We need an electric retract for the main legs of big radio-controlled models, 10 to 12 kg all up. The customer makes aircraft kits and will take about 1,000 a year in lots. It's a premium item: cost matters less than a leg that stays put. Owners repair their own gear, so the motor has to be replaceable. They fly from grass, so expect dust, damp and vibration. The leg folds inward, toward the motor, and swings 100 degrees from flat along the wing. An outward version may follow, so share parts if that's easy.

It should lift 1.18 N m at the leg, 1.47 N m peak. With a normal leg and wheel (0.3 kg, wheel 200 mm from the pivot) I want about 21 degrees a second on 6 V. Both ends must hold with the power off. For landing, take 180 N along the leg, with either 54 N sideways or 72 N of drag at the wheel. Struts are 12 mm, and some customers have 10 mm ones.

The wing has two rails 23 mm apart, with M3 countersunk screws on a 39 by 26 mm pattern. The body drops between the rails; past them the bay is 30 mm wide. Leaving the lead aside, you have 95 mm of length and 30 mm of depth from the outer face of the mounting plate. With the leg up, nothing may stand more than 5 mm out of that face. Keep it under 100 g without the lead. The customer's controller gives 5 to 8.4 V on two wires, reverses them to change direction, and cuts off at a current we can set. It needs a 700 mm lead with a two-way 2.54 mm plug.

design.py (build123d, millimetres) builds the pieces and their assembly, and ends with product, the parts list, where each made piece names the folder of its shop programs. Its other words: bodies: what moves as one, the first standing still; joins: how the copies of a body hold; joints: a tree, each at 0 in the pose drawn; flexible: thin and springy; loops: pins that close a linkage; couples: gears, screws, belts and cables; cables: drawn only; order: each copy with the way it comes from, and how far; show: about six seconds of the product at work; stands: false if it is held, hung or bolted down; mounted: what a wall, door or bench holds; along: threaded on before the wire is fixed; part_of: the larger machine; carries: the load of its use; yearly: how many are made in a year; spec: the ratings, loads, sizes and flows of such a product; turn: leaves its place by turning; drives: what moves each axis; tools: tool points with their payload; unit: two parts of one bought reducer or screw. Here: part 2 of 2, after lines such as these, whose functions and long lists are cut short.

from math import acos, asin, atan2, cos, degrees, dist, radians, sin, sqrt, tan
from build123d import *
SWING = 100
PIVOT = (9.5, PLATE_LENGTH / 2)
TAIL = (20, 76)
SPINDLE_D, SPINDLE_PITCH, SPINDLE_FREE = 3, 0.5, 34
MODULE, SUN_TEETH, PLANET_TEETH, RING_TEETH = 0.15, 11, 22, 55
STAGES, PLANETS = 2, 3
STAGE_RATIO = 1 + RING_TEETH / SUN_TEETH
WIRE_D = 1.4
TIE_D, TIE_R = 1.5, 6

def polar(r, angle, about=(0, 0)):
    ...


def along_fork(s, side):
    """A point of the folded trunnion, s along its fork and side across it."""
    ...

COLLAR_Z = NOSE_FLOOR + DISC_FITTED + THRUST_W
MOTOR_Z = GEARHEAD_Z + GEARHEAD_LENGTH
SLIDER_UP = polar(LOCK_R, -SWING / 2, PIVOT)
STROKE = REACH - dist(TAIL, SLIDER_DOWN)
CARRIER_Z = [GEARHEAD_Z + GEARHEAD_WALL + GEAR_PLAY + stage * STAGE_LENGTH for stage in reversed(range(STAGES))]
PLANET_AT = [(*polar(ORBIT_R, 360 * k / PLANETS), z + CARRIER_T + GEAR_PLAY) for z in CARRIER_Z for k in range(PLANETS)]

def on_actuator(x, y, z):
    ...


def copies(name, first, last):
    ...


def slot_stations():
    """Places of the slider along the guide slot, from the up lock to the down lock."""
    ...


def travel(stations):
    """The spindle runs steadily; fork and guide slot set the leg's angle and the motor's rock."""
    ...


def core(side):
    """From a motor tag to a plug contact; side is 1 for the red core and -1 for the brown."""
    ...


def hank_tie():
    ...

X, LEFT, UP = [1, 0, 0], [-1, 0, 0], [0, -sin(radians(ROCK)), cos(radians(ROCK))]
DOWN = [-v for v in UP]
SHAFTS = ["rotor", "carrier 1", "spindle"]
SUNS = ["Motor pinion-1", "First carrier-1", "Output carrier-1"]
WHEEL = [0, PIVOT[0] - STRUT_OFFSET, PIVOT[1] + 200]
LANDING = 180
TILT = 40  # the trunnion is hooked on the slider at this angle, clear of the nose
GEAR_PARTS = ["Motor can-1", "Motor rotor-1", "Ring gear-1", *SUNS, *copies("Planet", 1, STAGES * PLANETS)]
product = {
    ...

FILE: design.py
    "joints": [
        {"name": "leg", "type": "hinge", "on": "frame", "moves": "trunnion", "at": [0, *PIVOT], "axis": X, "range": [0, SWING]},
        {"name": "rock", "type": "hinge", "on": "frame", "moves": "housing", "at": [0, *TAIL], "axis": X, "range": [-2.3, 0]},
        {"name": "spindle", "type": "hinge", "on": "housing", "moves": "spindle", "at": on_actuator(0, 0, COLLAR_Z), "axis": DOWN},
        {"name": "stroke", "type": "slide", "on": "housing", "moves": "slider", "at": [0, *SLIDER_UP], "axis": UP, "range": [0, round(STROKE + 0.005, 2)]},
        {"name": "rotor", "type": "hinge", "on": "housing", "moves": "rotor", "at": on_actuator(0, 0, MOTOR_Z), "axis": DOWN},
        *[{"name": f"carrier {n}", "type": "hinge", "on": "housing", "moves": f"carrier {n}", "at": on_actuator(0, 0, CARRIER_Z[n - 1]), "axis": DOWN} for n in range(1, STAGES)],
        *[{"name": f"planet {k + 1}", "type": "hinge", "on": SHAFTS[k // PLANETS + 1], "moves": f"planet {k + 1}", "at": on_actuator(*at), "axis": DOWN} for k, at in enumerate(PLANET_AT)],
    ],
    "loops": [{"between": ["trunnion", "slider"], "at": [0, *SLIDER_UP], "axis": X, "type": "slot", "along": [0, *along_fork(1, 0)]}],
    # Power runs from the rotor through carriers and spindle to the stroke; the ratios are listed from the leg's side
    "couples": [
        {"follows": "spindle", "drive": "stroke", "ratio": 360 / SPINDLE_PITCH, "between": ["Spindle-1", "Slider-1"]},
        *[{"follows": SHAFTS[n], "drive": SHAFTS[n + 1], "ratio": STAGE_RATIO, "between": SUNS[n:n + 2], "unit": True} for n in reversed(range(STAGES))],
        *[{"follows": f"planet {k + 1}", "drive": SHAFTS[k // PLANETS], "ratio": -RING_TEETH / PLANET_TEETH / STAGE_RATIO,
           "between": [f"Planet-{k + 1}", SUNS[k // PLANETS]], "unit": True} for k in range(STAGES * PLANETS)],
    ],
    # The worst place on the slot asks 121 N of the slider for each N m on the leg, and the greased bronze nut (friction 0.1) 0.25 N mm for each N.
    # So 1.18 N m asks 36 N mm of the spindle and 0.5 A, and 1.47 N m asks 44 N mm; with twice the friction, 1.18 N m asks 64 N mm.
    # The gearmotor gives 75 N mm an ampere: 68 N mm at the cut-off, and stalled 107 on 6 V and 151 on 8.4 V. It swings a leg in 4.8 s on 6 V.
    # At a lock the disc springs slow the light rotor (0.08 g cm2) without overshoot: on 8.4 V, cut within 20 ms, the thrust ends at 390 N,
    # and 57 N mm frees it. The thrust path is sized for 650 N, a full stall. The thread's lead angle of 3.4 degrees holds the leg without power.
    "drives": [{"joint": "leg", "by": ["Motor can-1", "Motor rotor-1"], "rated": 1.18, "peak": 1.47, "speed": 21}],
    # One rail: 5 to 8.4 V, 0.5 A lifting the rated load and 2.1 A at most, from one H-bridge output of the external sequencer.
    # It reaches the motor (3.6 ohm) by the plug and the twin lead (26 AWG, 3 A; 0.5 ohm with the bridge); reversing it reverses the travel.
    # The sequencer is set to cut at 0.95 A, blanked for 0.2 s at the start, and after 10 s in any case. On 5 V the motor stalls at 1.22 A cold
    # and 1.01 A when 60 K warm, so each lock is found over the whole supply range. The unit has no brake, encoder, switch or board.
    "cables": [
        {"d": WIRE_D, "finish": "#d8231a plastic", "through": core(1)},
        {"d": WIRE_D, "finish": "#3c1a16 plastic", "through": core(-1)},
        {"d": TIE_D, "finish": "black plastic", "through": hank_tie()},  # the twist tie round the hank
    ],
    "tools": [{"on": "Trunnion-1", "at": WHEEL, "payload_kg": 0.3}],
    "order": [
        {"group": "spindle", "steps": [
            {"put": ["Spindle-1"]},
            {"put": ["Thrust shaft washer-1", "Thrust housing washer-1"], "from": DOWN, "travel": 42},
            {"put": ["Thrust shaft washer-2", "Thrust housing washer-2"], "from": UP, "travel": 10}]},
        {"group": "nose", "steps": [
            {"put": ["Nose-1"]},
            {"put": ["Spindle bush-1"], "from": UP, "travel": 17},
            {"put": ["Disc spring-1"], "from": UP, "travel": 17},
            {"put": ["@spindle"], "from": UP, "travel": 52},
            {"put": ["Disc spring-2"], "from": UP, "travel": 8}]},
        {"group": "motor", "steps": [
            {"put": GEAR_PARTS},
            {"put": ["Capacitor-1"], "from": UP, "travel": 6}]},
        {"group": "cap", "steps": [
            {"put": ["Tail cap-1"]},
            {"put": ["Insulator-1"], "from": DOWN, "travel": 9},
            {"put": ["Cable boot-1"], "from": UP, "travel": 7}]},
        # The lead is soldered in the open and drawn tight through the boot. The gearmotor stays still with the cap while the sleeve is
        # screwed home round it, so the lead is not wound up; it is then turned to the nearest pair of holes and screwed to the bulkhead.
        {"group": "actuator", "steps": [
            {"put": ["Motor sleeve-1"]},
            {"put": ["@motor"], "from": UP, "travel": 30},
            {"put": ["@cap"], "from": UP, "travel": 8},
            {"put": copies("Gearhead screw", 1, 2), "from": DOWN, "travel": 8},
            {"put": ["@nose"], "from": DOWN, "travel": 10},
            {"put": ["Slider-1"], "from": DOWN, "travel": 10}]},
        {"group": "trunnion", "steps": [
            {"put": ["Trunnion-1"]},
            {"put": ["Pivot dowel-1"], "from": LEFT, "travel": 20},
            {"put": ["Strut adapter-1"], "from": [0, 0, 1], "travel": 17},
            {"put": ["Clamp screw-1"], "from": LEFT, "travel": 17}]},
        {"group": "works", "steps": [
            {"put": ["@actuator"]},
            {"put": ["@trunnion"], "turn": {"at": [0, *SLIDER_UP], "axis": X, "angle": TILT}, "from": [0, *polar(-1, TILT - SWING / 2)], "travel": 15}]},
        {"group": "right frame", "steps": [
            {"put": ["Right frame-1"]},
            {"put": ["Pivot bush-2"], "from": LEFT, "travel": 5}]},
        {"put": ["Left frame-1"]},
        {"put": ["Pivot bush-1"], "from": X, "travel": 5},
        {"put": copies("Cross spacer", 1, 3), "from": X, "travel": 10},
        {"put": copies("Frame screw", 1, 3), "from": LEFT, "travel": 10},
        {"put": ["Tail pin-1"], "from": X, "travel": 8},
        {"put": ["E-clip-1"], "from": [0, -1, 0], "travel": 8},
        {"put": ["Tail washer-1"], "from": X, "travel": 23},
        {"put": ["@works"], "from": X, "travel": 25},
        {"put": ["Tail washer-2"], "from": X, "travel": 8},
        {"put": ["@right frame"], "from": X, "travel": 8},
        {"put": copies("Frame screw", 4, 6), "from": X, "travel": 10},
        {"put": ["E-clip-2"], "from": [0, -1, 0], "travel": 8},
        {"put": ["Plug housing-1", "Plug contact-1", "Plug contact-2"], "from": [0, 1, 0], "travel": 20},
    ],
    "show": [*travel(slot_stations()), {"move": {"leg": SWING}, "seconds": 0.2}, *travel(slot_stations()[::-1])],
    "stands": False,
    "mounted": ["Right frame-1", "Left frame-1"],
    "part_of": "radio-controlled aircraft",
    # A landing: half of a 12 kg aircraft at 3 g along the strut, with 0.3 of that sideways or 0.4 as drag at the wheel.
    "carries": [{"on": ["Trunnion-1"], "newtons": LANDING}],
    "spec": {"grams": 84, "volts": 7.4, "loads": [
        {"joint": "leg", "newton_metres": 1.47},
        {"on": "Trunnion-1", "newtons": 0.3 * LANDING, "way": [0, 1, 0], "at": WHEEL},
        {"on": "Trunnion-1", "newtons": 0.4 * LANDING, "way": X, "at": WHEEL}]},
}
